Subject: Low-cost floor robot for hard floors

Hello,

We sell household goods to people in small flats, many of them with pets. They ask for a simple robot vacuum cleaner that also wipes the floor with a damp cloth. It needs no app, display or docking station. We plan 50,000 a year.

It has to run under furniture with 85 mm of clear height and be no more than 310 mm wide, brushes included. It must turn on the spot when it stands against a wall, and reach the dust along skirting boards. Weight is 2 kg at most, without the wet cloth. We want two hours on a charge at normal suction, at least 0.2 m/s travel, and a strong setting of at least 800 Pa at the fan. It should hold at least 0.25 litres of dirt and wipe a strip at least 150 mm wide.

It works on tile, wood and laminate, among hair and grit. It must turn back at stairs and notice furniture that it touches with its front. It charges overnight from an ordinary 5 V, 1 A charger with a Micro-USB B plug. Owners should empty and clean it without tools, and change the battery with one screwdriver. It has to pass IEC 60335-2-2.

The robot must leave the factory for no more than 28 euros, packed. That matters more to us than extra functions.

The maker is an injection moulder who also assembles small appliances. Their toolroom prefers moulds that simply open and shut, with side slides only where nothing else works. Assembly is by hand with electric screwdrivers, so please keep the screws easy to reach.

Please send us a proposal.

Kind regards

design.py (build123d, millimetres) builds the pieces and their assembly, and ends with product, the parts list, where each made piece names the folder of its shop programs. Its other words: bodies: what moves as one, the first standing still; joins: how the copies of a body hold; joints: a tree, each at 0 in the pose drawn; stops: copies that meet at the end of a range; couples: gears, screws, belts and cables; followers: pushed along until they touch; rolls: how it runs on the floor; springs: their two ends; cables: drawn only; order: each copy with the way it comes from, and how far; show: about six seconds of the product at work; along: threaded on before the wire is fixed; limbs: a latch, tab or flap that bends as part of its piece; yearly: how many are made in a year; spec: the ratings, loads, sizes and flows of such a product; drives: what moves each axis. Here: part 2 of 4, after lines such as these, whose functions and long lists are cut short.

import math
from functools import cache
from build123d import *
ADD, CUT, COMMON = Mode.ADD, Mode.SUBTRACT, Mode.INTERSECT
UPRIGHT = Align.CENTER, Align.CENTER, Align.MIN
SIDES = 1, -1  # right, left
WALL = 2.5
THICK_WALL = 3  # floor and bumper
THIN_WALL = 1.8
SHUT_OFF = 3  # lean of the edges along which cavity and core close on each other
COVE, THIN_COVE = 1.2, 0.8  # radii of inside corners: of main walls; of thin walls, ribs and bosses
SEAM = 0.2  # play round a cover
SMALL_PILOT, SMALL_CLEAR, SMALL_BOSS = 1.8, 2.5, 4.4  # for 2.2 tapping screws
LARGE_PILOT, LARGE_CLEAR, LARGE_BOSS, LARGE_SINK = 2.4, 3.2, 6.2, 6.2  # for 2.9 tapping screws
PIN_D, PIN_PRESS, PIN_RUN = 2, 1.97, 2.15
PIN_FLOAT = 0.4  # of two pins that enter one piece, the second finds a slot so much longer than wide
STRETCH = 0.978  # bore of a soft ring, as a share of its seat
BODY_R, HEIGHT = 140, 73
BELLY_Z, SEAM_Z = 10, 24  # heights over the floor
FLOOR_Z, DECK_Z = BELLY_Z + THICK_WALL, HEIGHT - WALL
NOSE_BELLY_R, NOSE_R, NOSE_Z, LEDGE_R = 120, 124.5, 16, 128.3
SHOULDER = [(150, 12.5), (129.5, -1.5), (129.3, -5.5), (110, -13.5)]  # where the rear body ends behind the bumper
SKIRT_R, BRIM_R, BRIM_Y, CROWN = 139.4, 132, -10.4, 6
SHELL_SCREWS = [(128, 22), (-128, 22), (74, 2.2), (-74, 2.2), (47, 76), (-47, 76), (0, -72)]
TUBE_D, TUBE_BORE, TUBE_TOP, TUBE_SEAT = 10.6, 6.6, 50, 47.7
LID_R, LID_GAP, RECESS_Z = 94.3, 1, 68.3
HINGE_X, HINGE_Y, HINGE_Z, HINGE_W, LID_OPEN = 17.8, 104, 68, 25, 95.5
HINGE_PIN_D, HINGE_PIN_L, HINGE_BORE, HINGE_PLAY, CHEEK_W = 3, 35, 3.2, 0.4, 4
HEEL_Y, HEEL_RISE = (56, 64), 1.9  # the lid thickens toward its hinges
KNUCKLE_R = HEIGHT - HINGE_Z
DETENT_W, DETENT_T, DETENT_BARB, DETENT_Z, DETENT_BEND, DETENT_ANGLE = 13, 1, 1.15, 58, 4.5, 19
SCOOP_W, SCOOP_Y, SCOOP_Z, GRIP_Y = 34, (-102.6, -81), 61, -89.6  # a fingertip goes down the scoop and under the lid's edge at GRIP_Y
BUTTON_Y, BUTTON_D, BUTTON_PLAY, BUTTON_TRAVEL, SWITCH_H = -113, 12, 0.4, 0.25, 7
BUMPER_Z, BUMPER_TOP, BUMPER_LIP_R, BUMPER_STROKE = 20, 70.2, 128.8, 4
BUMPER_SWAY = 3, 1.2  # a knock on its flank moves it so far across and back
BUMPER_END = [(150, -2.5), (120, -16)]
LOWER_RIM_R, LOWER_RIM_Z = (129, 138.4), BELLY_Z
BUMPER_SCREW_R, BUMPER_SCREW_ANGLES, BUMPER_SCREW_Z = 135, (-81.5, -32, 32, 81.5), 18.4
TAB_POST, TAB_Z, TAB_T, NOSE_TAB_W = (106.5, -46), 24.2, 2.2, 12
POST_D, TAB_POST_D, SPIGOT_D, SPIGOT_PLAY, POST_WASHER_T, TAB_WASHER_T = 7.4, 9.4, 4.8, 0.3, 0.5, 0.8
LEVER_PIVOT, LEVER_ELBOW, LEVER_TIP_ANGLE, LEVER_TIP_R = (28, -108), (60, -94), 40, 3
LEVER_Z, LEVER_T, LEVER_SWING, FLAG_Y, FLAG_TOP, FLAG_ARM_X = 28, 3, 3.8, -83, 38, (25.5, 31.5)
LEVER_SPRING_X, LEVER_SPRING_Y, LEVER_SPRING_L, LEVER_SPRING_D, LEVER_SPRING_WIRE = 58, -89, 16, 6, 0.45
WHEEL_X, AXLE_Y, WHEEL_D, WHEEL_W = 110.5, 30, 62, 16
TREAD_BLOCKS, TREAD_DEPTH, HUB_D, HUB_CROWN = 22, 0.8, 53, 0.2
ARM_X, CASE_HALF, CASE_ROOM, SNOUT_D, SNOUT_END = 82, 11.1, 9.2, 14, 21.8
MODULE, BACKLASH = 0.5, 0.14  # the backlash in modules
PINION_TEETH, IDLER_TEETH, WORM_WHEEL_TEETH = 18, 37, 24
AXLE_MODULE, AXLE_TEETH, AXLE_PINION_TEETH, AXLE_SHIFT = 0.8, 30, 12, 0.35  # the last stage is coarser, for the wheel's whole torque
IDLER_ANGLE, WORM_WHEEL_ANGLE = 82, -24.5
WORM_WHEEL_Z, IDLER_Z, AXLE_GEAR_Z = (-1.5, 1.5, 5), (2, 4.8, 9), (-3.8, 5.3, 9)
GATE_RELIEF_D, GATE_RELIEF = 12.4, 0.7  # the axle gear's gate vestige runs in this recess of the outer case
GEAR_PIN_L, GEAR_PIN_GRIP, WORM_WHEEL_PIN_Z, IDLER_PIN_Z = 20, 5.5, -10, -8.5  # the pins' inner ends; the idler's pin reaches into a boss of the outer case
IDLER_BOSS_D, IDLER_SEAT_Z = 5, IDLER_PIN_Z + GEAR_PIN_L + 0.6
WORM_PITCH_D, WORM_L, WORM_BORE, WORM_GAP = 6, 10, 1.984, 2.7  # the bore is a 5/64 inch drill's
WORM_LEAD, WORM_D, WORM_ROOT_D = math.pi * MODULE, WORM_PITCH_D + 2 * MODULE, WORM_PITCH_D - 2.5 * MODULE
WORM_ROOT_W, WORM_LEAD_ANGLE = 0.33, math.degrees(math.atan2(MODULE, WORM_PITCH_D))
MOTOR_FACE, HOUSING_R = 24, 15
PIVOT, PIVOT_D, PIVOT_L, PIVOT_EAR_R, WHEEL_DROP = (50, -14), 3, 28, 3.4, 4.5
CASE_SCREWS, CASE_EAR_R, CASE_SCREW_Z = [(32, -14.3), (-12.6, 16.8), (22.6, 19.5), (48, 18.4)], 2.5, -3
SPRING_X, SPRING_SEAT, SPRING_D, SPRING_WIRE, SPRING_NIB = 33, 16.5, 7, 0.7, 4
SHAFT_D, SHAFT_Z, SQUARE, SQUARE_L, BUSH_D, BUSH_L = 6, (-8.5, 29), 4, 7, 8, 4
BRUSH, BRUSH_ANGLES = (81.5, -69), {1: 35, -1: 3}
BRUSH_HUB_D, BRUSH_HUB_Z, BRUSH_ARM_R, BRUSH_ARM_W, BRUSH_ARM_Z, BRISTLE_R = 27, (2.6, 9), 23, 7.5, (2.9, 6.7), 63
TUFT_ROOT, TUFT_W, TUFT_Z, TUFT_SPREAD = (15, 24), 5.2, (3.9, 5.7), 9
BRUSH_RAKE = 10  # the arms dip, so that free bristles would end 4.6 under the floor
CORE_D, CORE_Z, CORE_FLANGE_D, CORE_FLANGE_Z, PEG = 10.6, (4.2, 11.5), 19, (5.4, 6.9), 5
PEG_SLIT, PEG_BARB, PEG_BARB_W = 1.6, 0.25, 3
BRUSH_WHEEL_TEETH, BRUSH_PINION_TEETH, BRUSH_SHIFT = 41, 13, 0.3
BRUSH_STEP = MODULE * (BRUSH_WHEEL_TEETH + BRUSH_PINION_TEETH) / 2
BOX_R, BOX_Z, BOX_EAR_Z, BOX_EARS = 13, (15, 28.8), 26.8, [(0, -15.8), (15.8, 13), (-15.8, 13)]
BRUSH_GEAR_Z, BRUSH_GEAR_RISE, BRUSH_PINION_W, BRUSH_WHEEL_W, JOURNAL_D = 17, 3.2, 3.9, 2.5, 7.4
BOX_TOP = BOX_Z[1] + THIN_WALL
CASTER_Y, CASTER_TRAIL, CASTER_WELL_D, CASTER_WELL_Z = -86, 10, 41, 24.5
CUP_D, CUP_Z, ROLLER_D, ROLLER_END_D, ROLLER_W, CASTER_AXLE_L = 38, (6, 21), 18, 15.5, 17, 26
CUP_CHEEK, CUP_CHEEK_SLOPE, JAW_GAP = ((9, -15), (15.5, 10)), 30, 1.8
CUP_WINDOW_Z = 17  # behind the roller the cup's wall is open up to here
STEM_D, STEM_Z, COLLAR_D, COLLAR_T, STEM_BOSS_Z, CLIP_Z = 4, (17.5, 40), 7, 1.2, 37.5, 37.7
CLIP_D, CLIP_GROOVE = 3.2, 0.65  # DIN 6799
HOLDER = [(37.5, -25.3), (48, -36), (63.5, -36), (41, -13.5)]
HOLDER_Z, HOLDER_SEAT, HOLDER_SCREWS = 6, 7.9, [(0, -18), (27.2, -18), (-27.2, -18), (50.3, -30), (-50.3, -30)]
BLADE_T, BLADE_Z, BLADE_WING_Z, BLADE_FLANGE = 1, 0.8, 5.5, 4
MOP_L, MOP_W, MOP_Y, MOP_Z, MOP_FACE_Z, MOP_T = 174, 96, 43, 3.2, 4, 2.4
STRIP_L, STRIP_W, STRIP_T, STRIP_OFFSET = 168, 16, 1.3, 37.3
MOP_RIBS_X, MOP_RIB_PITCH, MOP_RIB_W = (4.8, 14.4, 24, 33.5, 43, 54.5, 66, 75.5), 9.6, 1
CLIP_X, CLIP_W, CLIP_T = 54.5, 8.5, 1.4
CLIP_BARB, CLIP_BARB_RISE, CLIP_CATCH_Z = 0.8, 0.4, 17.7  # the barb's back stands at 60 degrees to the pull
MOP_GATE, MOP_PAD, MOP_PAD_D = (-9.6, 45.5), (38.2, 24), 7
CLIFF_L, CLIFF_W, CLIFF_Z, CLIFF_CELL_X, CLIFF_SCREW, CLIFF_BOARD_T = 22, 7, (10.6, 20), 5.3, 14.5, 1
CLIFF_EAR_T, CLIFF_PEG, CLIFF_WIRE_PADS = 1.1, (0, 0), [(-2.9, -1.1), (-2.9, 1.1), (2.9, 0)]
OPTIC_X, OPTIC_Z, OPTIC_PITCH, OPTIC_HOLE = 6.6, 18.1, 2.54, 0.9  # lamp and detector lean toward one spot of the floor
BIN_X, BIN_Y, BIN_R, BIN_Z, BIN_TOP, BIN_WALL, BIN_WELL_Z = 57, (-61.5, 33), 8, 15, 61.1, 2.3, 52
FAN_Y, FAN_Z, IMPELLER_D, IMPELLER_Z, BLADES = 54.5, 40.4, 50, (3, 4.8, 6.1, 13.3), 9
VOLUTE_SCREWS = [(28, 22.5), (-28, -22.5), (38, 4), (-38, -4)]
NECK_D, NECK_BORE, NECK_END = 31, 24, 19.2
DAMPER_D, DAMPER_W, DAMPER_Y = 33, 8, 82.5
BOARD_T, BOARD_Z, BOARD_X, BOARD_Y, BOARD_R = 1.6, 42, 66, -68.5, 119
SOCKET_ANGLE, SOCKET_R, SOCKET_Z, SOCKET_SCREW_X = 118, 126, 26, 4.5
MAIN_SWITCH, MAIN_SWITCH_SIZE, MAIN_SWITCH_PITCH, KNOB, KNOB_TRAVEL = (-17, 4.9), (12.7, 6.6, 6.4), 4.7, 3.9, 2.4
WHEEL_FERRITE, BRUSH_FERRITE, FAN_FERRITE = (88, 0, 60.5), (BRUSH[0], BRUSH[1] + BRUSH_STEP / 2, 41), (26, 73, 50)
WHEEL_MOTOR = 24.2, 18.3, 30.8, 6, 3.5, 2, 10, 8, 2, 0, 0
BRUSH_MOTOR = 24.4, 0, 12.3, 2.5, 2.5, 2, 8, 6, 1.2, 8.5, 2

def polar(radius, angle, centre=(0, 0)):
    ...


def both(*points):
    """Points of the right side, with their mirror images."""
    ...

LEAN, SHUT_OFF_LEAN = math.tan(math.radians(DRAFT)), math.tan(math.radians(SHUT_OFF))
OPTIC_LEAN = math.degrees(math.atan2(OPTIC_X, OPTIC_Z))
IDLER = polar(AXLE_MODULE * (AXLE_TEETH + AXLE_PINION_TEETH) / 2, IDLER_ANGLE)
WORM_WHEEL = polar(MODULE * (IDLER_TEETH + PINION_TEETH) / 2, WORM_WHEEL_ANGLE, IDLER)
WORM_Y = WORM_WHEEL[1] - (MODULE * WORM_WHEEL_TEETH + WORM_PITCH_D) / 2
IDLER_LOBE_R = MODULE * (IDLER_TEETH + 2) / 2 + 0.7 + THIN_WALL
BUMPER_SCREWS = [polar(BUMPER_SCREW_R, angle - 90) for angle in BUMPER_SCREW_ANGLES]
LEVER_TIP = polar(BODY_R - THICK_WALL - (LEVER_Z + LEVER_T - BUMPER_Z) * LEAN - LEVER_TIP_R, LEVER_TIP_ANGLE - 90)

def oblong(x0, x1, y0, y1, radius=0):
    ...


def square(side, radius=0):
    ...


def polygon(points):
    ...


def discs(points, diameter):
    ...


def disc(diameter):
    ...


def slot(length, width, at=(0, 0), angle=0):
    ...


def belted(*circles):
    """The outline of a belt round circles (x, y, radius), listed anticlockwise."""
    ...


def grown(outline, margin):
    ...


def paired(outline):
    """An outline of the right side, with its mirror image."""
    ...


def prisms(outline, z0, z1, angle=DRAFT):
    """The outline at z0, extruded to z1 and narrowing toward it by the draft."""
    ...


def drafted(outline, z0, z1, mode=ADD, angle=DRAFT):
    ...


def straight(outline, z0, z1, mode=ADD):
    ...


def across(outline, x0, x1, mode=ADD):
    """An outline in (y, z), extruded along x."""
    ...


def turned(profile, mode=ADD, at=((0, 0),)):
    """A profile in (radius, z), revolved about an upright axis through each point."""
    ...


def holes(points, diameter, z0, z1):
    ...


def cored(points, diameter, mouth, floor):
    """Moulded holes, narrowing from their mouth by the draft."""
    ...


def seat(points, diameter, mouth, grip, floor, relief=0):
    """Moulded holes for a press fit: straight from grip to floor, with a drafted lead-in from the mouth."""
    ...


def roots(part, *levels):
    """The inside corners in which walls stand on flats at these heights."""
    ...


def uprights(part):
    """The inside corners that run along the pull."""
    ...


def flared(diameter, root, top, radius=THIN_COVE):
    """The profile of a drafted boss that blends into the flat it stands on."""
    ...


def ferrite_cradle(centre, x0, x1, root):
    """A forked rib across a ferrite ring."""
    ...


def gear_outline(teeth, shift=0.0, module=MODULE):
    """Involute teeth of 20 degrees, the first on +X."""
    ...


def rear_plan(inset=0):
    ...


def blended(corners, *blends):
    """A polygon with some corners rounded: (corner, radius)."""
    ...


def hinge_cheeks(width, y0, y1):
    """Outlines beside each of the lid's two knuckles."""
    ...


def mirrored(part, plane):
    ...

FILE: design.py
# Scraper and mop plate


def holder_outline():
    with BuildSketch(mode=Mode.PRIVATE) as sketch:
        add(polygon([*HOLDER, *[(-x, y) for x, y in HOLDER[::-1]]]))
        fillet([v for v in sketch.vertices() if abs(v.X) > HOLDER[2][0] - 1], 2)
        fillet(sketch.vertices().group_by(Axis.Y)[-1], 12)
    return sketch.sketch


def blade_band(front, back):
    """A band along the holder's front edge, between two offsets behind it."""
    edge = lambda d: [(HOLDER[0][0] + 0.42 * d, HOLDER[0][1] + d), (HOLDER[1][0] - 0.8 + 0.71 * d, HOLDER[1][1] + 0.8 + 0.7 * d)]
    line = lambda d: [*[(-x, y) for x, y in edge(d)[::-1]], *edge(d)]
    return polygon([*line(front), *line(back)[::-1]])


def blade_rebate():
    return prisms(oblong(-HOLDER[0][0] + 1, HOLDER[0][0] - 1, HOLDER[0][1] - 1, HOLDER[0][1] + BLADE_FLANGE + SEAM), BELLY_Z, BELLY_Z - 0.85 * BLADE_T, 0)


def blade_bead(margin=0):
    rear = HOLDER[0][1] + BLADE_FLANGE
    return oblong(-HOLDER[0][0] + 1.3 - margin, HOLDER[0][0] - 1.3 + margin, rear - BLADE_T - margin, rear + margin)


def make_scraper_holder():
    with BuildPart() as holder:
        drafted(holder_outline(), BELLY_Z, HOLDER_Z, angle=3)
        fillet(holder.edges().group_by(Axis.Z)[0], 0.6)
        add(blade_rebate(), mode=CUT)
        straight(blade_bead(SEAM), BELLY_Z - BLADE_T - 0.9, BELLY_Z, CUT)
        straight(paired(oblong(4.5, 22.5, -19.8, -15.6, 1)), HOLDER_Z + 2, BELLY_Z, CUT)
        drafted(discs(HOLDER_SCREWS, 4.9), HOLDER_Z, HOLDER_SEAT, CUT, 2)
        holes(HOLDER_SCREWS, SMALL_CLEAR, HOLDER_Z, BELLY_Z)
    return holder.part


def make_scraper_blade():
    with BuildPart() as blade:
        drafted(blade_band(-BLADE_T - 0.05, -0.05), BELLY_Z, BLADE_Z)
        straight(paired(oblong(HOLDER[0][0] - 3, 60, -45, -20)), 0, BLADE_WING_Z, CUT)
        straight(oblong(-HOLDER[0][0] + 1.3, HOLDER[0][0] - 1.3, HOLDER[0][1] - 0.5, HOLDER[0][1] + BLADE_FLANGE), BELLY_Z - BLADE_T, BELLY_Z)
        straight(blade_bead(), BELLY_Z - BLADE_T - 0.8, BELLY_Z)
    return blade.part


def make_mop_plate():
    top = MOP_FACE_Z + MOP_T
    columns = sorted(side * x for x in (*MOP_RIBS_X, STRIP_L / 2 + MOP_RIB_W / 2) for side in SIDES)
    rows = [MOP_Y + k * MOP_RIB_PITCH for k in range(-3, 4)]
    cells = [oblong(x0 + MOP_RIB_W / 2, x1 - MOP_RIB_W / 2, y0 + MOP_RIB_W / 2, y1 - MOP_RIB_W / 2).face()
             for x0, x1 in zip(columns, columns[1:]) for y0, y1 in zip(rows, rows[1:])
             if not (abs(abs(x0 + x1) / 2 - CLIP_X) < 10 and abs((y0 + y1) / 2 - MOP_Y) < MOP_RIB_PITCH)]
    plan = lambda inset: oblong(-MOP_L / 2 + inset, MOP_L / 2 - inset, MOP_Y - MOP_W / 2 + inset, MOP_Y + MOP_W / 2 - inset, 3 - inset)
    back, tip = CLIP_X - CLIP_T, CLIP_CATCH_Z + 3
    hook = [(back - 0.8, top - 1), (CLIP_X, top - 1), (CLIP_X + 0.12, CLIP_CATCH_Z), (CLIP_X + CLIP_BARB, CLIP_CATCH_Z + CLIP_BARB_RISE), (CLIP_X - 0.3, tip),
        (back + 0.3, tip), (back, top + 1), (back - 0.25, top + 0.3), (back - 0.8, top)]
    with BuildPart() as plate:
        drafted(plan(0), BELLY_Z, MOP_Z, angle=2)
        fillet(plate.edges().group_by(Axis.Z)[0], 0.8)
        drafted(plan(2), BELLY_Z, top, CUT, 2)
        ribs = [oblong(x - 0.7, x + 0.7, MOP_Y - MOP_W / 2 + 1, MOP_Y + MOP_W / 2 - 1).face() for x in (-66, -43, -14.4, 14.4, 43, 66)]
        ribs += [oblong(1 - MOP_L / 2, MOP_L / 2 - 1, MOP_Y + y - 0.7, MOP_Y + y + 0.7).face() for y in (-29, -9.6, 9.6, 29)]
        drafted(Sketch(ribs), top - 0.5, BELLY_Z)
        straight(Sketch(cells), MOP_Z, MOP_FACE_Z, CUT)
        straight(Sketch([oblong(-STRIP_L / 2 - SEAM, STRIP_L / 2 + SEAM, y - STRIP_W / 2 - 0.1, y + STRIP_W / 2 + 0.1).face()
            for y in (MOP_Y - STRIP_OFFSET, MOP_Y + STRIP_OFFSET)]), MOP_Z, MOP_FACE_Z, CUT)
        with BuildSketch() as window:
            add(oblong(CLIP_X - 4.7, CLIP_X + 5.5, MOP_Y - 6.3, MOP_Y + 6.3, 1.5))
            add(oblong(CLIP_X - 6, CLIP_X, MOP_Y - CLIP_W / 2, MOP_Y + CLIP_W / 2), mode=CUT)
        straight(paired(window.sketch), MOP_Z, top, CUT)
        for side in SIDES:
            with BuildPart(mode=Mode.PRIVATE) as clip:
                extrude(Plane.XZ.offset(-MOP_Y) * polygon([(side * x, z) for x, z in hook]), CLIP_W / 2, both=True)
                drafted(oblong(-MOP_L / 2, MOP_L / 2, MOP_Y - CLIP_W / 2, MOP_Y + CLIP_W / 2), top - 1.5, tip, COMMON, SHUT_OFF)
            add(clip.part)
        turned([(0, MOP_Z), (1.2, MOP_Z), (2.2, MOP_FACE_Z + 0.1), (0, MOP_FACE_Z + 0.1)], at=[MOP_GATE])
        straight(discs(both(*[(MOP_PAD[0], MOP_Y + side * MOP_PAD[1]) for side in SIDES]), MOP_PAD_D), MOP_FACE_Z - 0.2, MOP_FACE_Z)
    return plate.part


def make_hook_strip():
    with BuildPart() as strip:
        Box(STRIP_L, STRIP_W, STRIP_T, align=UPRIGHT)
    return strip.part


# Bumper


def bumper_plan():
    return polygon([*BUMPER_END, *[(-x, y) for x, y in BUMPER_END[::-1]], (-150, -150), (150, -150)])


def crowned(radius, z0, z1, crown, inner=0):
    """The profile of a drafted wall with a rounded top edge."""
    with BuildSketch(mode=Mode.PRIVATE) as profile:
        Polygon((inner, z0), (radius, z0), (radius - (z1 - z0) * LEAN, z1), (inner, z1), align=None)
        fillet(profile.vertices().group_by(Axis.Y)[-1].sort_by(Axis.X)[-1], crown)
    return profile.sketch


def make_bumper():
    with BuildPart() as bumper:
        turned(crowned(BODY_R, BUMPER_Z, BUMPER_TOP, CROWN, BUMPER_LIP_R))
        turned(crowned(BODY_R - THICK_WALL, BUMPER_Z, BUMPER_TOP - WALL, CROWN - WALL), CUT)
        drafted(bumper_plan(), BUMPER_Z, HEIGHT, COMMON, SHUT_OFF)
        with BuildPart(mode=Mode.PRIVATE) as bosses:
            drafted(discs(BUMPER_SCREWS, SMALL_BOSS + 0.5), BUMPER_TOP - 1, BUMPER_Z, angle=0.52)
            for angle in BUMPER_SCREW_ANGLES:
                drafted(oblong(BUMPER_SCREW_R + 1, BODY_R - 1.3, -1.2, 1.2).rotate(Axis.Z, angle - 90), BUMPER_TOP - 1, BUMPER_Z)
            turned(crowned(BODY_R - 1, BUMPER_Z, BUMPER_TOP - 1.2, CROWN - 1), COMMON)
        add(bosses.part)
        cored(BUMPER_SCREWS, SMALL_PILOT, BUMPER_Z, BUMPER_Z + 8)
    return bumper.part


def tab_outlines():
    """The bumper's three guide tabs."""
    (x, y), end = TAB_POST, TAB_POST[0] - BUMPER_SWAY[0] - SPIGOT_D / 2 - 2.3
    side = polygon([(end, y + 2.5), (end + 2.5, y + 5), (BRIM_R + 2, y + 5), (BRIM_R + 2, y - 9), (x - 1.5, y - 9), (end, y - 3.5)])
    return Sketch([*paired(side).faces(), oblong(-NOSE_TAB_W / 2, NOSE_TAB_W / 2, -BRIM_R - 2, -NOSE_R + 4).face()])


def tab_blocks(top):
    """The tabs' outlines, spreading toward the rim."""
    return prisms(grown(tab_outlines(), (TAB_Z - LOWER_RIM_Z) * SHUT_OFF_LEAN), LOWER_RIM_Z, top, SHUT_OFF)


def tab_rooms():
    """The notches in which the tabs float, back and across."""
    (x, y), nose = TAB_POST, NOSE_TAB_W / 2 + BUMPER_SWAY[0] + 1.5
    side = oblong(x - 6, BRIM_R + 2, y - 9.6, y + 5.6 + BUMPER_STROKE)
    return Sketch([*paired(side).faces(), oblong(-nose, nose, -BRIM_R - 2, -NOSE_R + 4.6 + BUMPER_STROKE).face()])


def tab_window():
    """A kite round the post: its blunt apex centres the bumper at rest, and its corners end the travel back and to each side."""
    (x, y), (sway, back), radius = TAB_POST, BUMPER_SWAY, SPIGOT_D / 2 + 0.02
    return belted((x, y, radius), (x - sway, y - back, radius), (x, y - BUMPER_STROKE, radius), (x + sway, y - back, radius))


def make_bumper_rim():
    inner, outer = LOWER_RIM_R
    with BuildPart(mode=Mode.PRIVATE) as uprights:
        turned([(inner, LOWER_RIM_Z + 3), (inner + 2.4, LOWER_RIM_Z + 2), (inner + 2.2, TAB_Z + TAB_T), (0, TAB_Z + TAB_T), (0, TAB_Z), (inner - 0.1, TAB_Z)])
        add(tab_blocks(TAB_Z + TAB_T), mode=COMMON)
    with BuildPart() as rim:
        turned([(inner + 0.1, LOWER_RIM_Z + 0.6), (inner + 0.6, LOWER_RIM_Z), (inner + 1.4, LOWER_RIM_Z), (outer - 0.05, BUMPER_Z - 2.4), (outer, BUMPER_Z),
            (outer - 2.2, BUMPER_Z), (outer - 2.4, BUMPER_Z - 1),
                (inner + 2, LOWER_RIM_Z + 3), (inner, LOWER_RIM_Z + 3)])
        drafted(bumper_plan(), BUMPER_Z, LOWER_RIM_Z - 1, COMMON, SHUT_OFF)
        add(uprights.part)
        with BuildPart(mode=Mode.PRIVATE) as seats:
            drafted(discs(BUMPER_SCREWS, 7.1), LOWER_RIM_Z, BUMPER_Z, angle=1.5)
            turned([(inner, LOWER_RIM_Z + 0.5), (outer - 0.4, BUMPER_Z - 1.6), (outer - 0.4, BUMPER_Z), (inner, BUMPER_Z)], COMMON)
        add(seats.part)
        drafted(discs(BUMPER_SCREWS, 4.8), LOWER_RIM_Z, BUMPER_SCREW_Z, CUT, 1.2)
        holes(BUMPER_SCREWS, SMALL_CLEAR, LOWER_RIM_Z, BUMPER_Z)
        straight(paired(tab_window()), TAB_Z, TAB_Z + TAB_T, CUT)
        with BuildPart(mode=Mode.PRIVATE) as collars:  # they take the bumper's bosses
            turned([(2.15, BUMPER_Z), (3.2, BUMPER_Z), (3.17, BUMPER_Z + 1.3), (2.35, BUMPER_Z + 1.3), (2.17, BUMPER_Z + 0.8)], at=BUMPER_SCREWS)
            drafted(disc(2 * BUMPER_SCREW_R + 1.6), BUMPER_Z, BUMPER_Z + 2, COMMON)
        add(collars.part)
    return rim.part


def make_right_bumper_lever():
    """Carbon-black, so that its flag stops the sensor's infrared."""
    top = LEVER_Z + LEVER_T
    with BuildPart() as lever:
        with BuildSketch() as plan:
            add(belted((*LEVER_PIVOT, 5), (*LEVER_ELBOW, 4)))
            add(belted((*LEVER_ELBOW, 3.8), (*LEVER_TIP, LEVER_TIP_R)))
            add(oblong(*FLAG_ARM_X, LEVER_PIVOT[1], FLAG_Y + 2, 1))
            add(oblong(LEVER_SPRING_X - 4, LEVER_SPRING_X + 4, LEVER_ELBOW[1] - 1, LEVER_SPRING_Y))
            add(oblong(LEVER_SPRING_X - 1.6, LEVER_SPRING_X + 1.6, LEVER_SPRING_Y - 2, LEVER_SPRING_Y + 4, 1))
        straight(plan.sketch, LEVER_Z, top)
        drafted(oblong(LEVER_PIVOT[0] + 0.6, LEVER_PIVOT[0] + 3.2, FLAG_Y - 0.7, FLAG_Y + 0.7), top, FLAG_TOP)
        holes([LEVER_PIVOT], SPIGOT_D + 0.2, LEVER_Z, top)
    return lever.part


def make_left_bumper_lever():
    return mirrored(make_right_bumper_lever(), Plane.YZ)


# Top shell, lid and button


def lid_tabs(margin=0):
    return paired(oblong(HINGE_X - HINGE_W / 2 - margin, HINGE_X + HINGE_W / 2 + margin, LID_R - 6, HINGE_Y + (KNUCKLE_R + 0.5 if margin else 0)))


def heel(radius, top, under):
    """The rear segment of a disc, whose underside sinks toward the hinges."""
    with BuildPart(mode=Mode.PRIVATE) as plate:
        across(polygon([(HEEL_Y[0], top), (HEEL_Y[0], under), (HEEL_Y[1], under - HEEL_RISE), (HINGE_Y, under - HEEL_RISE), (HINGE_Y, top)]), -BODY_R, BODY_R)
        drafted(disc(2 * radius), top, under - HEEL_RISE, COMMON, 1)
    return plate.part


def recess_outline(margin=0):
    return disc(2 * (LID_R + LID_GAP + margin))


def scoop_outline(margin=0):
    return oblong(-SCOOP_W / 2 - margin, SCOOP_W / 2 + margin, SCOOP_Y[0] - margin, SCOOP_Y[1] + margin, 6 + margin)


def at_detent(shape):
    """The detent stands beside the scoop."""
    return shape.rotate(Axis.Z, DETENT_ANGLE)


def detent_plan(rear):
    """The detent's width at its root, from ahead of its barb to rear."""
    return oblong(-DETENT_W / 2, DETENT_W / 2, -LID_R - 4, rear)


def socket_notches():
    """For a Micro-USB B plug's grip (10.6 x 8.5), and for a thumb on the main switch."""
    notches = [(oblong(SKIRT_R - 5, SKIRT_R + 2, -6, 6), 7.5), (oblong(SKIRT_R - 7, SKIRT_R + 2, -MAIN_SWITCH[0] - 7, -MAIN_SWITCH[0] + 7), 9.5)]
    return [notch for outline, height in notches for notch in prisms(outline.rotate(Axis.Z, SOCKET_ANGLE), SEAM_Z, SOCKET_Z + height, 3)]


def bin_mouth():
    return prisms(oblong(-BIN_X - 4.5, BIN_X + 4.5, BIN_Y[0] - 3.1, BIN_Y[1] + 3.1, BIN_R + 3), DECK_Z, BIN_WELL_Z + 0.3)

def mouth_notches():
    """For the fan's neck and its upper screw."""
    screw_x, screw_y = VOLUTE_SCREWS[0]
    notches = [(0, NECK_D / 2 + 1.2, FAN_Z + NECK_D / 2 + 0.6), (screw_x, 3.6, FAN_Z + screw_y + 3)]
    return [notch for x, half, top in notches for notch in prisms(oblong(x - half, x + half, BIN_Y[1] + 2, BIN_Y[1] + 7), BIN_WELL_Z, top, SHUT_OFF)]


def before_brim_ends():
    """What lies ahead of the leaning plane through the brim's ends, in (y, z)."""
    return polygon([(-BODY_R, SEAM_Z), (BRIM_Y + (DECK_Z - SEAM_Z) * SHUT_OFF_LEAN, SEAM_Z), (BRIM_Y - WALL * SHUT_OFF_LEAN, HEIGHT), (-BODY_R, HEIGHT)])


@cache
def make_top_shell():
    wall_r = NOSE_R - 0.2
    with BuildPart(mode=Mode.PRIVATE) as room:
        turned(crowned(SKIRT_R - WALL, SEAM_Z, DECK_Z, CROWN - WALL))
        drafted(rear_plan(WALL), SEAM_Z, HEIGHT, COMMON)
        fillet(room.edges().filter_by(lambda edge: abs((edge % 0.5).Z) > 0.99 and -WALL * 2 < edge.center().Y < SHOULDER[0][1]), COVE)
        turned(crowned(NOSE_R - THICK_WALL, SEAM_Z, DECK_Z, COVE))
    with BuildPart(mode=Mode.PRIVATE) as brim:
        turned(crowned(BRIM_R, DECK_Z, HEIGHT, 1.5))
        turned(flared(2 * wall_r, DECK_Z, SEAM_Z))
        across(before_brim_ends(), -BODY_R, BODY_R, COMMON)
    with BuildPart(mode=Mode.PRIVATE) as land:  # behind the brim's ends the front wall takes the skirt's draft
        drafted(disc(2 * (wall_r + (HEIGHT - SEAM_Z) * LEAN)), SEAM_Z, HEIGHT)
        across(before_brim_ends(), -BODY_R, BODY_R, CUT)
    with BuildPart() as shell:
        turned(crowned(SKIRT_R, SEAM_Z, HEIGHT, CROWN))
        drafted(rear_plan(), SEAM_Z, HEIGHT + 1, COMMON)
        add([land.part, brim.part])
        add(room.part, mode=CUT)
        # Recess of the lid with its finger scoop, and the mouth of the bin well, notched for the fan's neck and its upper screw
        straight(recess_outline(WALL), RECESS_Z, DECK_Z + 1)
        add(heel(LID_R + LID_GAP + WALL - 0.2, RECESS_Z + 1, RECESS_Z))
        drafted(oblong(-BIN_X - 6.6, BIN_X + 6.6, BIN_Y[0] - 5.2, BIN_Y[1] + 5.2, BIN_R + 5), RECESS_Z + 1, BIN_WELL_Z + 0.3)
        fillet(roots(shell.part, RECESS_Z).filter_by_position(Axis.Y, -BODY_R, HEEL_Y[0]), COVE)
        drafted(scoop_outline(2), DECK_Z + 0.5, SCOOP_Z - 2, angle=3)
        drafted(recess_outline(), HEIGHT, DECK_Z, CUT, 3)
        drafted(scoop_outline(), HEIGHT, SCOOP_Z, CUT, 3)
        fillet(roots(shell.part, SCOOP_Z), COVE)
        add(bin_mouth(), mode=CUT)
        add(mouth_notches(), mode=CUT)
        # Screw posts, the fan motor's keeper, and ribs under the deck
        for x, y in SHELL_SCREWS:
            ceiling = DECK_Z if math.hypot(x, y) > LID_R else RECESS_Z - (HEEL_RISE if y > HEEL_Y[1] else 0)
            turned(flared(LARGE_BOSS + 0.6 - 2 * (DECK_Z - ceiling) * LEAN, ceiling, TUBE_TOP), at=[(x, y)])
        cored(SHELL_SCREWS, LARGE_PILOT, TUBE_TOP, RECESS_Z - HEEL_RISE)
        drafted(oblong(-9, 9, DAMPER_Y - 1.1, DAMPER_Y + 1.1), RECESS_Z + 1, FAN_Z + DAMPER_D / 2 - 0.2)
        ribs = [oblong(LID_R + 2, NOSE_R - 2, -0.75, 0.75).rotate(Axis.Z, -90 + side * angle).face() for side in SIDES for angle in (27, 38, 50, 62, 74)]
        ribs += [oblong(LID_R + 2, SKIRT_R - 2.5, -0.75, 0.75).rotate(Axis.Z, 90 + side * angle).face() for side in SIDES for angle in (37, 43, 49)]
        drafted(Sketch(ribs), DECK_Z + 0.1, DECK_Z - 5)
        # Hinge bearings and the detent's catch
        drafted(hinge_cheeks(CHEEK_W, LID_R - 6, HINGE_Y + 12), DECK_Z, HINGE_Z - HINGE_PIN_D / 2)
        add(heel(LID_R + LID_GAP - 0.2, DECK_Z + 1, DECK_Z), mode=CUT)
        across(slot(10, HINGE_BORE, (HINGE_Y, HINGE_Z + HINGE_BORE / 2 - 5), 90), -40, 40, CUT)
        straight(lid_tabs(HINGE_PLAY), HINGE_Z - KNUCKLE_R, HEIGHT, CUT)
        drafted(at_detent(oblong(-DETENT_W / 2 - 2, DETENT_W / 2 + 2, -LID_R - 2.2, -LID_R - 0.2)), RECESS_Z + 0.5, DETENT_Z)
        straight(at_detent(oblong(-DETENT_W / 2 - 0.7, DETENT_W / 2 + 0.7, -LID_R - 0.2, -LID_R + 3)), RECESS_Z, DECK_Z, CUT)
        bore = BUTTON_D / 2 + BUTTON_PLAY
        turned([(0, DECK_Z), (bore + 0.6, DECK_Z), (bore, DECK_Z + 0.8), (bore, HEIGHT), (0, HEIGHT)], CUT, [(0, BUTTON_Y)])
        # Notches for the bumper's tabs and levers, the charging socket and the main switch
        notch_top = TAB_Z + TAB_T + SPIGOT_PLAY
        straight(tab_rooms(), SEAM_Z, notch_top, CUT)
        drafted(paired(belted((*LEVER_ELBOW, 7), (LEVER_TIP[0], LEVER_TIP[1] + 1.8, 6.5))), SEAM_Z, LEVER_Z + LEVER_T + 1, CUT)
        add(socket_notches(), mode=CUT)
    return shell.part


def make_lid():
    under, edge = DECK_Z, -LID_R + 0.3
    with BuildPart() as lid:
        turned(crowned(LID_R, under, HEIGHT, 0.8))
        drafted(slot(SCOOP_W, 16, (0, GRIP_Y - 8)), HEIGHT, under, CUT, 3)
        add(heel(LID_R - 0.2, under + 1, under))
        straight(lid_tabs(), under - HEEL_RISE, HEIGHT)
        straight(oblong(HINGE_W / 2 - HINGE_X, HINGE_X - HINGE_W / 2, LID_R - 1.2, HINGE_Y), under - HEEL_RISE, HEIGHT, CUT)
        gusset = belted((HINGE_Y, HINGE_Z, KNUCKLE_R - 0.1), (HINGE_Y - 14, HEIGHT - 2.5, 1.8))
        for x in (-HINGE_X, HINGE_X):
            across(discs([(HINGE_Y, HINGE_Z)], 2 * KNUCKLE_R), x - HINGE_W / 2, x + HINGE_W / 2)
            for k in (-1.5, -0.5, 0.5, 1.5):
                across(gusset, x + k * HINGE_W / 3.5 - 1, x + k * HINGE_W / 3.5 + 1)
        across(discs([(HINGE_Y, HINGE_Z)], HINGE_BORE), -40, 40, CUT)
        with BuildPart(mode=Mode.PRIVATE) as detent:
            across(polygon([(edge, under + 0.5), (edge + DETENT_T + 0.2, under + 0.5), (edge + DETENT_T - 0.15, DETENT_Z - 2.8), (edge + 0.15, DETENT_Z - 2.8),
                (edge - DETENT_BARB, DETENT_Z - 0.6), (edge - 0.15, DETENT_Z + 0.4)]), -DETENT_W, DETENT_W)
            drafted(detent_plan(-90), under, DETENT_Z - 3, COMMON, SHUT_OFF)
        add(at_detent(detent.part))
    return lid.part


def make_button():
    """Translucent, and lit by the lamp under it."""
    tip = BOARD_Z + BOARD_T + SWITCH_H
    radius = BUTTON_D / 2
    with BuildPart() as button:
        turned([(0, HEIGHT - 2), (0.9, HEIGHT - 2), (1.2, tip), (1.73, tip), (1.73, tip - 2.2), (2.85, tip - 2.2), (3.1, HEIGHT - 2), (radius - 1.7, HEIGHT - 2),
            (radius - 1.6, DECK_Z - 2),
                (radius + 1.5, DECK_Z - 2), (radius + 1.5, DECK_Z - 0.6), (radius, DECK_Z - 0.6), (radius - 0.1, HEIGHT - 0.4), (radius - 0.5, HEIGHT), (0, HEIGHT)])
    return button.part




def case_outline(inset=0):
    """The gearcase in its split plane; an inset of one wall gives the room for gears and motor."""
    motor_r, motor_l = WHEEL_MOTOR[0] / 2 + 0.1 + THIN_WALL, WHEEL_MOTOR[2] + 0.15 + THIN_WALL
    corner = 3 - inset
    with BuildSketch(mode=Mode.PRIVATE) as sketch:
        add(belted((0, 0, HOUSING_R - inset), (MOTOR_FACE, WORM_Y - motor_r + 3.5, corner), (MOTOR_FACE - 1, WORM_Y + motor_r - 3.5, corner),
            (*IDLER, IDLER_LOBE_R - inset)))
        add(oblong(MOTOR_FACE - 6, MOTOR_FACE + motor_l - inset, WORM_Y - motor_r + inset, WORM_Y + motor_r - inset, 2.8 - inset))
    return sketch.sketch


def terminal_window(way, margin=0):
    motor_end = MOTOR_FACE + WHEEL_MOTOR[2]
    return prisms(oblong(motor_end - 0.5 + 4 * margin, motor_end + 4, WORM_Y - 10.5 - margin, WORM_Y + 10.5 + margin), -way * margin, way * (4.4 + margin), SHUT_OFF)


def case_half(way):
    """What both halves share. way: 1 outer, -1 inner."""
    with BuildPart(mode=Mode.PRIVATE) as half:
        drafted(case_outline(), 0, way * CASE_HALF)
        drafted(Sketch([belted((x, y, CASE_EAR_R), (x + dx, y + dy, CASE_EAR_R - 0.5)).face() for (x, y),
            (dx, dy) in zip(CASE_SCREWS, ((0, 2), (2, -1), (-2, -2.5), (0, -2)))]), 0, CASE_HALF - 2 if way > 0 else CASE_SCREW_Z)
        drafted(belted((*PIVOT, PIVOT_EAR_R), (PIVOT[0] - 3, PIVOT[1] + 3, 1)), 0, way * CASE_HALF)
        drafted(oblong(SPRING_X - 4.5, SPRING_X + 4.5, SPRING_SEAT - 1.5, SPRING_SEAT), 0, way * 4.5)
        drafted(oblong(SPRING_X - SPRING_NIB / 2, SPRING_X + SPRING_NIB / 2, SPRING_SEAT - 1, SPRING_SEAT + 2.6), 0, way * SPRING_NIB / 2)  # its corners grip the spring
        drafted(case_outline(THIN_WALL), 0, way * CASE_ROOM, CUT)
        # The wall that takes the motor's boss, and the window for its terminals
        drafted(oblong(MOTOR_FACE - 1.9, MOTOR_FACE, WORM_Y - 13, WORM_Y + 13), way * (CASE_ROOM + 0.5), 0)
        fillet(roots(half.part, way * CASE_ROOM), THIN_COVE)
        with Locations(Location((MOTOR_FACE - 1, WORM_Y, 0), (0, 90, 0))):
            Cylinder(WHEEL_MOTOR[7] / 2 + 0.05, 3, mode=CUT)
        add(terminal_window(way), mode=CUT)
        drafted(discs([PIVOT], PIVOT_D + 0.35), 0, way * CASE_HALF, CUT)
    return half.part


@cache
def make_right_inner_case():
    with BuildPart() as case:
        add(case_half(-1))
        for at, top, floor in ((WORM_WHEEL, WORM_WHEEL_Z[0], WORM_WHEEL_PIN_Z), (IDLER, IDLER_Z[0], IDLER_PIN_Z)):
            turned(flared(4.6, -CASE_ROOM, top - 0.2), at=[at])
            seat([at], PIN_PRESS, top - 0.2, floor + GEAR_PIN_GRIP, floor, 0.4)
        turned(flared(SHAFT_D + 3.8, -CASE_ROOM, AXLE_GEAR_Z[0] - 0.2))
        drafted(disc(SHAFT_D + 0.2), AXLE_GEAR_Z[0], -CASE_ROOM, CUT)
        holes(CASE_SCREWS, SMALL_CLEAR, CASE_SCREW_Z, 0)
    return case.part


@cache
def make_right_outer_case():
    with BuildPart() as case:
        add(case_half(1))
        turned(flared(4.6, CASE_ROOM, WORM_WHEEL_Z[2] + 0.2), at=[WORM_WHEEL])
        drafted(slot(PIN_D + 0.15 + PIN_FLOAT, PIN_D + 0.15, WORM_WHEEL, WORM_WHEEL_ANGLE), WORM_WHEEL_Z[2] + 0.2, 10.1, CUT)
        turned(flared(IDLER_BOSS_D, CASE_HALF, IDLER_SEAT_Z + 1.2), at=[IDLER])
        holes([IDLER], PIN_D + 0.05, 0, IDLER_SEAT_Z)
        turned(flared(SNOUT_D, CASE_HALF, SNOUT_END))
        cored([(0, 0)], SHAFT_D + 0.8, SNOUT_END, 0)
        drafted(disc(GATE_RELIEF_D), CASE_ROOM, CASE_ROOM + GATE_RELIEF, CUT, 30)
        holes([(0, 0)], BUSH_D - 0.08, SNOUT_END - BUSH_L, SNOUT_END)  # the wheel's hub keeps the bush in
        cored(CASE_SCREWS, SMALL_PILOT, 0, CASE_HALF - 3.2)
    return case.part


def make_left_inner_case():
    return mirrored(make_right_inner_case(), Plane.XY)


def make_left_outer_case():
    return mirrored(make_right_outer_case(), Plane.XY)


def stepped_gear(wheel, pinion, wheel_z, pinion_z):
    """A wheel and a pinion in one, running on a steel pin."""
    with BuildPart() as gear:
        straight(wheel, *wheel_z)
        straight(pinion, *pinion_z)
        holes([(0, 0)], PIN_RUN, min(*wheel_z, *pinion_z), max(*wheel_z, *pinion_z))
    return gear.part


def make_worm_wheel():
    """Its teeth are hobbed as a right-hand helix at the worm's lead angle."""
    low, high, top = WORM_WHEEL_Z
    twist = math.degrees((high - low) * math.tan(math.radians(WORM_LEAD_ANGLE)) / (MODULE * WORM_WHEEL_TEETH / 2))
    with BuildPart() as gear:
        teeth = gear_outline(WORM_WHEEL_TEETH).face().moved(Location((0, 0, low), -twist / 2))
        add(Solid.extrude_linear_with_rotation(teeth, (0, 0, low), (0, 0, high - low), twist))
        straight(gear_outline(PINION_TEETH), high, top)
        holes([(0, 0)], PIN_RUN, low, top)
    return gear.part


def make_idler_gear():
    return stepped_gear(gear_outline(IDLER_TEETH), gear_outline(AXLE_PINION_TEETH, AXLE_SHIFT, AXLE_MODULE), IDLER_Z[:2], IDLER_Z[1:])


def make_axle_gear():
    with BuildPart() as gear:
        straight(gear_outline(AXLE_TEETH, -AXLE_SHIFT, AXLE_MODULE), *AXLE_GEAR_Z[1:])
        drafted(disc(SHAFT_D + 4), AXLE_GEAR_Z[1], AXLE_GEAR_Z[0])
        seat([(0, 0)], SHAFT_D - 0.08, AXLE_GEAR_Z[0], AXLE_GEAR_Z[2] - 5, AXLE_GEAR_Z[2])
    return gear.part


def make_worm():
    root, outside = WORM_ROOT_D / 2, WORM_D / 2 + 0.2
    mouth = WORM_ROOT_W / 2 + (outside - root) * math.tan(math.radians(20))
    groove = Plane.XZ * polygon([(root, -WORM_ROOT_W / 2), (outside, -mouth), (outside, mouth), (root, WORM_ROOT_W / 2)])
    turn = Solid.sweep(groove.face(), Edge.make_helix(WORM_LEAD, WORM_LEAD, WORM_PITCH_D / 2), is_frenet=True)
    with BuildPart() as worm:
        Cylinder(WORM_D / 2, WORM_L, align=UPRIGHT)
        chamfer(worm.edges().filter_by(GeomType.CIRCLE), 0.3)
        for k in range(-1, math.ceil(WORM_L / WORM_LEAD) + 1):
            add(turn.moved(Location((0, 0, k * WORM_LEAD))), mode=CUT)
        holes([(0, 0)], WORM_BORE, 0, WORM_L)
    return worm.part


def make_wheel_shaft():
    low, high = SHAFT_Z
    radius = SHAFT_D / 2 - 0.02
    with BuildPart() as shaft:
        turned([(0, low), (radius - 0.3, low), (radius, low + 0.3), (radius, high - SQUARE_L), (0, high - SQUARE_L)])
        straight(square(SQUARE), high - SQUARE_L, high)
        turned([(0, high), (1.25, high), (1.25, high - 6.8), (1.025, high - 6.8), (1.025, high - 8), (0, high - 8.6)], CUT)  # M2.5
    return shaft.part


def make_wheel_hub():
    half, radius, socket = WHEEL_W / 2, HUB_D / 2, SHAFT_Z[1] - (WHEEL_X - ARM_X)
    web, lip = half - 3.5, SNOUT_D / 2 + 0.6
    with BuildPart() as hub:
        turned([(radius - 2.1, -half), (radius - HUB_CROWN, -half), (radius, 0), (radius - HUB_CROWN, half), (radius - 2.2, half), (radius - 2.3, web + 2),
            (5, web + 2), (4.8, half - 1), (3.3, half - 1),
                (3.2, socket + 2), (0, socket + 2), (0, socket - SQUARE_L + 0.2), (4.6, socket - SQUARE_L + 0.2), (4.75, web), (lip - 0.25, web), (lip, -half - 2),
                (lip + 1.2, -half - 2), (lip + 1.5, web), (radius - 2.3, web)])
        for k in range(6):
            drafted(oblong(lip + 0.8, radius - 1.5, -0.7, 0.7).rotate(Axis.Z, 60 * k), web + 0.5, -half + 2)
        fillet(roots(hub.part, web) + uprights(hub.part), THIN_COVE)
        fillet(roots(hub.part, web + 2).sort_by(SortBy.LENGTH)[-1], THIN_COVE)
        drafted(square(SQUARE + 0.2), -half, socket, CUT)
        holes([(0, 0)], 2.7, socket, half)
    return hub.part


def make_tyre():
    half, bore, base, step = WHEEL_W / 2, STRETCH * HUB_D / 2, WHEEL_D / 2 - TREAD_DEPTH, 180 / TREAD_BLOCKS
    with BuildPart() as tyre:
        turned([(bore - HUB_CROWN, -half), (WHEEL_D / 2 - 0.6, -half), (WHEEL_D / 2 - 0.08, -half + 0.6), (WHEEL_D / 2, 0), (WHEEL_D / 2 - 0.08, half - 0.6),
            (WHEEL_D / 2 - 0.6, half), (bore - HUB_CROWN, half), (bore, 0)])
        for row, way in enumerate(SIDES):
            with BuildSketch() as gaps:
                with PolarLocations(0, TREAD_BLOCKS, row * step):
                    add(polygon([polar(base, -0.45 * step), polar(base + 2, -0.52 * step), polar(base + 2, 0.52 * step), polar(base, 0.45 * step)]))
            drafted(gaps.sketch, way * half, 0, CUT)
    return tyre.part


# Side brushes and their drives


def box_outline(radius):
    return belted((0, 0, radius), (0, 3 * BRUSH_STEP, radius))


def box_ears():
    return Sketch([belted((x, y, 3), (0.7 * x, y if x else 0.7 * y, 3.6)).face() for x, y in BOX_EARS])


def box_pins():
    return [(0, k * BRUSH_STEP) for k in range(3)]


def make_brush_gearbox():
    low, high = BOX_Z
    floor = BRUSH_GEAR_Z - 0.2
    with BuildPart() as box:
        drafted(box_outline(BOX_R), high, low)
        straight(box_ears(), BOX_EAR_Z, high)
        drafted(box_outline(BOX_R - 1.6), high, floor, CUT)
        drafted(discs(box_pins()[2:], 4.2), low + 1, floor + BRUSH_GEAR_RISE)
        drafted(discs([(0, 3 * BRUSH_STEP)], 3), low + 1, BOX_TOP - BRUSH_MOTOR[6] - 0.4)  # it keeps the pinion on its shaft
        fillet(roots(box.part, floor), THIN_COVE)
        holes(box_pins()[1:2], PIN_D + 0.05, low + 0.8, high)
        straight(slot(PIN_D + 0.05 + PIN_FLOAT, PIN_D + 0.05, box_pins()[2], 90), low + 0.8, high, CUT)
        holes([(0, 0)], JOURNAL_D + 0.2, low, floor)
        holes(BOX_EARS, SMALL_CLEAR, BOX_EAR_Z, high)
    return box.part


def make_brush_gearbox_cover():
    under, motor = BOX_Z[1], (0, 3 * BRUSH_STEP)
    gear_tops = [BRUSH_GEAR_Z + BRUSH_GEAR_RISE + 0.2, *(BRUSH_GEAR_Z + k * BRUSH_GEAR_RISE + BRUSH_PINION_W + BRUSH_WHEEL_W for k in (0, 1))]
    with BuildPart() as cover:
        with BuildSketch() as plate:
            add([box_outline(BOX_R), box_ears()])
        straight(plate.sketch, under, BOX_TOP)
        add(ferrite_cradle((0, BRUSH_FERRITE[1] - BRUSH[1], BRUSH_FERRITE[2]), -8, 8, BOX_TOP))
        for pin, top in zip(box_pins(), gear_tops):
            drafted(discs([pin], 4.4), under, top + 0.2)
            seat([pin], PIN_PRESS, top + 0.2, BOX_TOP - 3.5, BOX_TOP - 0.7)
        holes([motor], BRUSH_MOTOR[7] + 0.1, under, BOX_TOP)
        holes([(side * BRUSH_MOTOR[9], motor[1]) for side in SIDES], 2.2, under, BOX_TOP)
        holes(BOX_EARS, SMALL_CLEAR, under, BOX_TOP)
    return cover.part


def make_brush_pinion():
    with BuildPart() as pinion:
        straight(gear_outline(BRUSH_PINION_TEETH, BRUSH_SHIFT), 0, 5)
        with BuildSketch() as bore:  # its six flats give way to the shaft, so that the hub is hardly stretched
            RegularPolygon((BRUSH_MOTOR[5] - 0.09) / 2, 6, major_radius=False)
        straight(bore.sketch, 0, 5, CUT)
    return pinion.part


def make_brush_step_gear():
    wheel, pinion = gear_outline(BRUSH_WHEEL_TEETH, -BRUSH_SHIFT), gear_outline(BRUSH_PINION_TEETH, BRUSH_SHIFT)
    return stepped_gear(wheel, pinion, (BRUSH_PINION_W, BRUSH_PINION_W + BRUSH_WHEEL_W), (0, BRUSH_PINION_W))


def make_brush_output_gear():
    top = BRUSH_GEAR_Z + BRUSH_GEAR_RISE + 0.2
    with BuildPart() as gear:
        straight(gear_outline(BRUSH_WHEEL_TEETH, -BRUSH_SHIFT), BRUSH_GEAR_Z, top)
        drafted(disc(JOURNAL_D), BRUSH_GEAR_Z, CORE_Z[1])
        drafted(square(PEG, 0.5), CORE_Z[1], CORE_Z[0] + 0.2)
        holes([(0, 0)], PIN_RUN, BOX_Z[0], top)
        # The peg is slit, and its barbs click into the brush
        flank, catch = PEG / 2 - (CORE_Z[1] - CORE_FLANGE_Z[0]) * LEAN, CORE_FLANGE_Z[0]
        barb = polygon([(flank - 0.5, catch), (flank, catch), (flank + PEG_BARB, catch - PEG_BARB), (flank - 0.2, CORE_Z[0] + 0.2), (flank - 0.5, CORE_Z[0] + 0.2)])
        extrude([Plane.XZ * face for face in paired(barb).faces()], PEG_BARB_W / 2, both=True)
        drafted(oblong(-PEG_SLIT / 2 - 0.1, PEG_SLIT / 2 + 0.1, -PEG, PEG), CORE_Z[0], CORE_Z[1] - 0.3, CUT)
    return gear.part


def make_brush_core():
    with BuildPart() as core:
        drafted(disc(CORE_D), CORE_FLANGE_Z[1], CORE_Z[1])
        straight(disc(CORE_D - 2), CORE_Z[0], CORE_FLANGE_Z[0])
        straight(disc(CORE_FLANGE_D), *CORE_FLANGE_Z)
        holes([polar(7.4, 60 * k + 30) for k in range(6)], 1.8, *CORE_FLANGE_Z)  # the hub keys through them
        drafted(square(PEG + 0.04, 0.5), CORE_Z[1], CORE_Z[0], CUT)
        relief = oblong(-PEG / 2 - 0.4, PEG / 2 + 0.4, -PEG_BARB_W / 2 - 0.2, PEG_BARB_W / 2 + 0.2)
        for angle in (0, 90):  # the barbs click in whichever way the square is turned
            straight(relief.rotate(Axis.Z, angle), CORE_Z[0], CORE_FLANGE_Z[0], CUT)
    return core.part


def raked(shape):
    """Tilted down with its arm."""
    return shape.rotate(Axis((TUFT_ROOT[0], 0, TUFT_Z[0]), (0, 1, 0)), BRUSH_RAKE)


def tuft_root():
    with BuildPart(mode=Mode.PRIVATE) as root:
        straight(oblong(*TUFT_ROOT, -TUFT_W / 2, TUFT_W / 2), *TUFT_Z)
    return raked(root.part)


def make_bristle_tuft(free=False):
    """Bent up by the floor, on which the tips press; free: straight, as it is bought."""
    start, slope, count = TUFT_ROOT[1] - 0.5, math.tan(math.radians(BRUSH_RAKE)), 7
    low, reach = TUFT_Z[0] - (start - TUFT_ROOT[0]) * slope + 0.2, BRISTLE_R - start
    lift = 0 if free else reach * slope - low
    under = [(start + reach * t, low - reach * slope * t + lift * t * t * (3 - t) / 2) for t in (0, 0.25, 0.5, 0.75, 1)]
    strands = []
    for k in range(count):
        offset, end = (k - (count - 1) / 2) / (count - 1), BRISTLE_R - 1.2 * (k % 2)
        root_y, tip_y = offset * (TUFT_W - 1.2), offset * TUFT_SPREAD
        strands += polygon([(start, root_y - 0.3), (end, tip_y - 0.6), (end, tip_y + 0.6), (start, root_y + 0.3)]).faces()
    with BuildPart() as tuft:
        with BuildSketch(Plane.XZ):
            with BuildLine():
                over = [(x, z + 1.4 - 0.15 * k) for k, (x, z) in enumerate(under)]
                Spline(*under)
                Line(under[-1], over[-1])
                Spline(*over)
                Line(over[0], under[0])
            make_face()
        extrude(amount=TUFT_SPREAD, both=True)
        straight(Sketch(strands), -BELLY_Z, BELLY_Z, COMMON)
        add(tuft_root())
    return tuft.part


def brush_hub_body():
    low, high = BRUSH_HUB_Z
    radius = BRUSH_HUB_D / 2
    with BuildPart(mode=Mode.PRIVATE) as body:
        with BuildSketch() as profile:
            with BuildLine():
                Polyline((8, low), (CORE_D / 2 + 0.4, low), (CORE_D / 2 + 0.2, CORE_FLANGE_Z[0] + 0.5), (CORE_D / 2 + 0.6, CORE_FLANGE_Z[0] + 0.5),
                    (CORE_D / 2 + 0.6, CORE_FLANGE_Z[1]), (CORE_D / 2 + 1.4, high - 1), (radius - 2.4, high - 1), (radius - 2.2, high + 2), (radius - 0.1, high + 2),
                    (radius, BRUSH_ARM_Z[1]))
                ThreePointArc((radius, BRUSH_ARM_Z[1]), (radius - 1.9, low + 1.2), (8, low))
            make_face()
        turned(profile.sketch)
        with BuildPart(mode=Mode.PRIVATE) as arm:
            with BuildSketch() as section:
                add(polygon([(-BRUSH_ARM_W / 2, BRUSH_ARM_Z[1]), (-BRUSH_ARM_W / 2 + 0.2, BRUSH_ARM_Z[0]), (BRUSH_ARM_W / 2 - 0.2, BRUSH_ARM_Z[0]),
                    (BRUSH_ARM_W / 2, BRUSH_ARM_Z[1])]))
                fillet(section.vertices().group_by(Axis.Y)[0], 1.2)
            across(section.sketch, 9, BRUSH_ARM_R)
        with PolarLocations(0, 3):
            add(raked(arm.part))
    return body.part


def make_brush_hub():
    with BuildPart() as hub:
        add(brush_hub_body())
        add(make_brush_core(), mode=CUT)
        with PolarLocations(0, 3):
            add(tuft_root(), mode=CUT)
    return hub.part


# Caster


def driver_way():
    """With the roller out, a driver reaches the shell's front screw through the cup, which may stand 12 degrees either way."""
    return prisms(slot(12, 6.2, (0, SHELL_SCREWS[-1][1] - CASTER_Y - 0.2)), CUP_Z[1] - 6.5, CUP_Z[1])


def cup_cheeks(lift=0):
    """What lies under the cup's two sloping cheeks, so far inside its skin."""
    (x0, y0), (x1, y1) = CUP_CHEEK
    wedge = polygon([(-2, -2 * math.tan(math.radians(CUP_CHEEK_SLOPE))), (12, -2), (12, 12 * math.tan(math.radians(CUP_CHEEK_SLOPE)))])
    heading = math.degrees(math.atan2(y1 - y0, x1 - x0)) - 90
    right = Solid.extrude(Plane.XZ.offset(15) * wedge.face(), (0, 50, 0)).moved(Location((x0, y0, CUP_Z[0] + lift), heading))
    return [right, right.mirror(Plane.YZ)]


def make_caster_cup():
    low, high = CUP_Z
    radius, axle = CUP_D / 2, (CASTER_TRAIL, ROLLER_D / 2)
    arch = lambda r: belted((*axle, r), (CASTER_TRAIL - r + 0.3, 0, 0.5), (CASTER_TRAIL + r - 0.3, 0, 0.5))
    with BuildPart(mode=Mode.PRIVATE) as inside:  # the roller's house, its axle's seats and the stem's boss
        with BuildPart(mode=Mode.PRIVATE) as house:
            across(arch(ROLLER_D / 2 + 2.4), -ROLLER_W / 2 - 3, ROLLER_W / 2 + 3)
            drafted(oblong(-ROLLER_W / 2 - 2.2, ROLLER_W / 2 + 2.2, -9, 30), 0, 30, COMMON)
        add(house.part)
        drafted(oblong(-CASTER_AXLE_L / 2 - 1.6, CASTER_AXLE_L / 2 + 1.6, CASTER_TRAIL - 2.8, CASTER_TRAIL + 2.8), 0, axle[1] + 3)
        drafted(disc(COLLAR_D + 0.6), 0, CASTER_WELL_Z - COLLAR_T)
        turned([(0, low + 1), (15, low + 1.5), (radius - 0.9, low + 4), (radius - 0.9, 30), (0, 30)], COMMON)
    with BuildPart(mode=Mode.PRIVATE) as room:
        turned([(0, low + 1.8), (15.2, low + 2.3), (radius - 1.8, low + 4.3), (radius - 1.68, high), (0, high)])
        add(cup_cheeks(2.1), mode=CUT)
    with BuildPart() as cup:
        turned([(0, low), (16, low + 0.5), (radius, low + 3.5), (radius + 0.12, high), (0, high)])
        add(room.part, mode=CUT)
        add(inside.part)
        add(cup_cheeks(), mode=CUT)
        drafted(slot(CASTER_AXLE_L + 3, 5, (0, CASTER_TRAIL)), low, low + 1.2, CUT, 20)
        with BuildPart(mode=Mode.PRIVATE) as pocket:
            across(arch(ROLLER_D / 2 + 0.7), -ROLLER_W / 2 - 1, ROLLER_W / 2 + 1)
            straight(oblong(-ROLLER_W / 2 - 1, ROLLER_W / 2 + 1, CASTER_TRAIL, CUP_D), 0, CUP_WINDOW_Z)
            drafted(oblong(-ROLLER_W / 2 - 0.5, ROLLER_W / 2 + 0.5, -9, 30), 0, 30, COMMON)
        add(pocket.part, mode=CUT)
        with BuildSketch() as jaws:
            add(discs([axle], PIN_D))
            flank = [(JAW_GAP / 2, axle[1]), (JAW_GAP / 2, axle[1] - 0.6), (1.6, low - 0.5)]
            add(polygon([*[(CASTER_TRAIL - u, z) for u, z in flank], *[(CASTER_TRAIL + u, z) for u, z in flank[::-1]]]))
        across(jaws.sketch, -CASTER_AXLE_L / 2 - 0.2, CASTER_AXLE_L / 2 + 0.2, CUT)
        holes([(0, 0)], STEM_D - 0.06, STEM_Z[0] - 0.3, CASTER_WELL_Z)
        add(driver_way(), mode=CUT)
    return cup.part


def make_caster_roller():
    half, bore = ROLLER_W / 2, PIN_RUN / 2
    with BuildPart() as roller:
        with BuildSketch() as profile:
            with BuildLine():
                ThreePointArc((ROLLER_END_D / 2, -half), (ROLLER_D / 2, 0), (ROLLER_END_D / 2, half))
                Polyline((ROLLER_END_D / 2, half), (bore + 0.1, half), (bore, 0), (bore + 0.1, -half), (ROLLER_END_D / 2, -half))
            make_face()
        turned(profile.sketch)
        for way in SIDES:  # cored from both ends
            turned([(3, way * half), (6.2, way * half), (6, way * 1.2), (3.2, way * 1.2)], CUT)
    return roller.part


def make_caster_stem():
    (low, high), r, collar = STEM_Z, STEM_D / 2, CASTER_WELL_Z - COLLAR_T
    with BuildPart() as stem:
        turned([(0, low), (r - 0.3, low), (r, low + 0.3), (r, collar), (COLLAR_D / 2, collar), (COLLAR_D / 2, CASTER_WELL_Z), (r, CASTER_WELL_Z), (r, CLIP_Z),
            (CLIP_D / 2, CLIP_Z), (CLIP_D / 2, CLIP_Z + CLIP_GROOVE),
                (r, CLIP_Z + CLIP_GROOVE), (r, high - 0.3), (r - 0.3, high), (0, high)])
    return stem.part


# Cliff sensors


def cliff_cells(margin=0):
    return paired(oblong(CLIFF_CELL_X - 4 - margin, CLIFF_CELL_X + 4 + margin, -2.3 - margin, 2.3 + margin, 1.6 + margin))


def make_cliff_housing():
    low, high = CLIFF_Z
    with BuildPart() as housing:
        drafted(slot(CLIFF_L - 0.2, CLIFF_W - 0.2), high, low)
        straight(belted((CLIFF_L / 2 - 3, 0, 2.9), (CLIFF_SCREW, 0, 3.2)), high - CLIFF_EAR_T, high)
        drafted(cliff_cells(0.05), high, low + 1, CUT)
        straight(cliff_cells(-0.5), low, high, CUT)
        straight(oblong(-0.4, 0.4, -CLIFF_W / 2, CLIFF_W / 2), low, low + 0.4, CUT)
        straight(discs([CLIFF_PEG], 1.4), high, high + CLIFF_BOARD_T + 0.3)
        holes([(CLIFF_SCREW, 0)], SMALL_CLEAR, low, high)
    return housing.part


def make_cliff_lens():
    with BuildPart() as lens:
        straight(oblong(-3.95, 3.95, -2.25, 2.25, 1.6), 0, 1)
    return lens.part


def optic_leads():
    return [(OPTIC_X, side * OPTIC_PITCH / 2) for side in SIDES]


def make_optic():
    """A 3 mm lamp or phototransistor with its lens, on legs that are bent to lean it."""
    with BuildPart(mode=Mode.PRIVATE) as body:
        turned(blended([(0, 0), (1.9, 0), (1.9, -1), (1.5, -1), (1.5, -5.2), (0, -5.2)], ((1.5, -5.2), 1.4)))
    with BuildPart() as optic:
        add(body.part.moved(Location((OPTIC_X, 0, OPTIC_Z), (0, OPTIC_LEAN, 0))))
        straight(discs(optic_leads(), 0.7), OPTIC_Z - 0.5, CLIFF_Z[1] + CLIFF_BOARD_T + 0.8)
    return optic.part
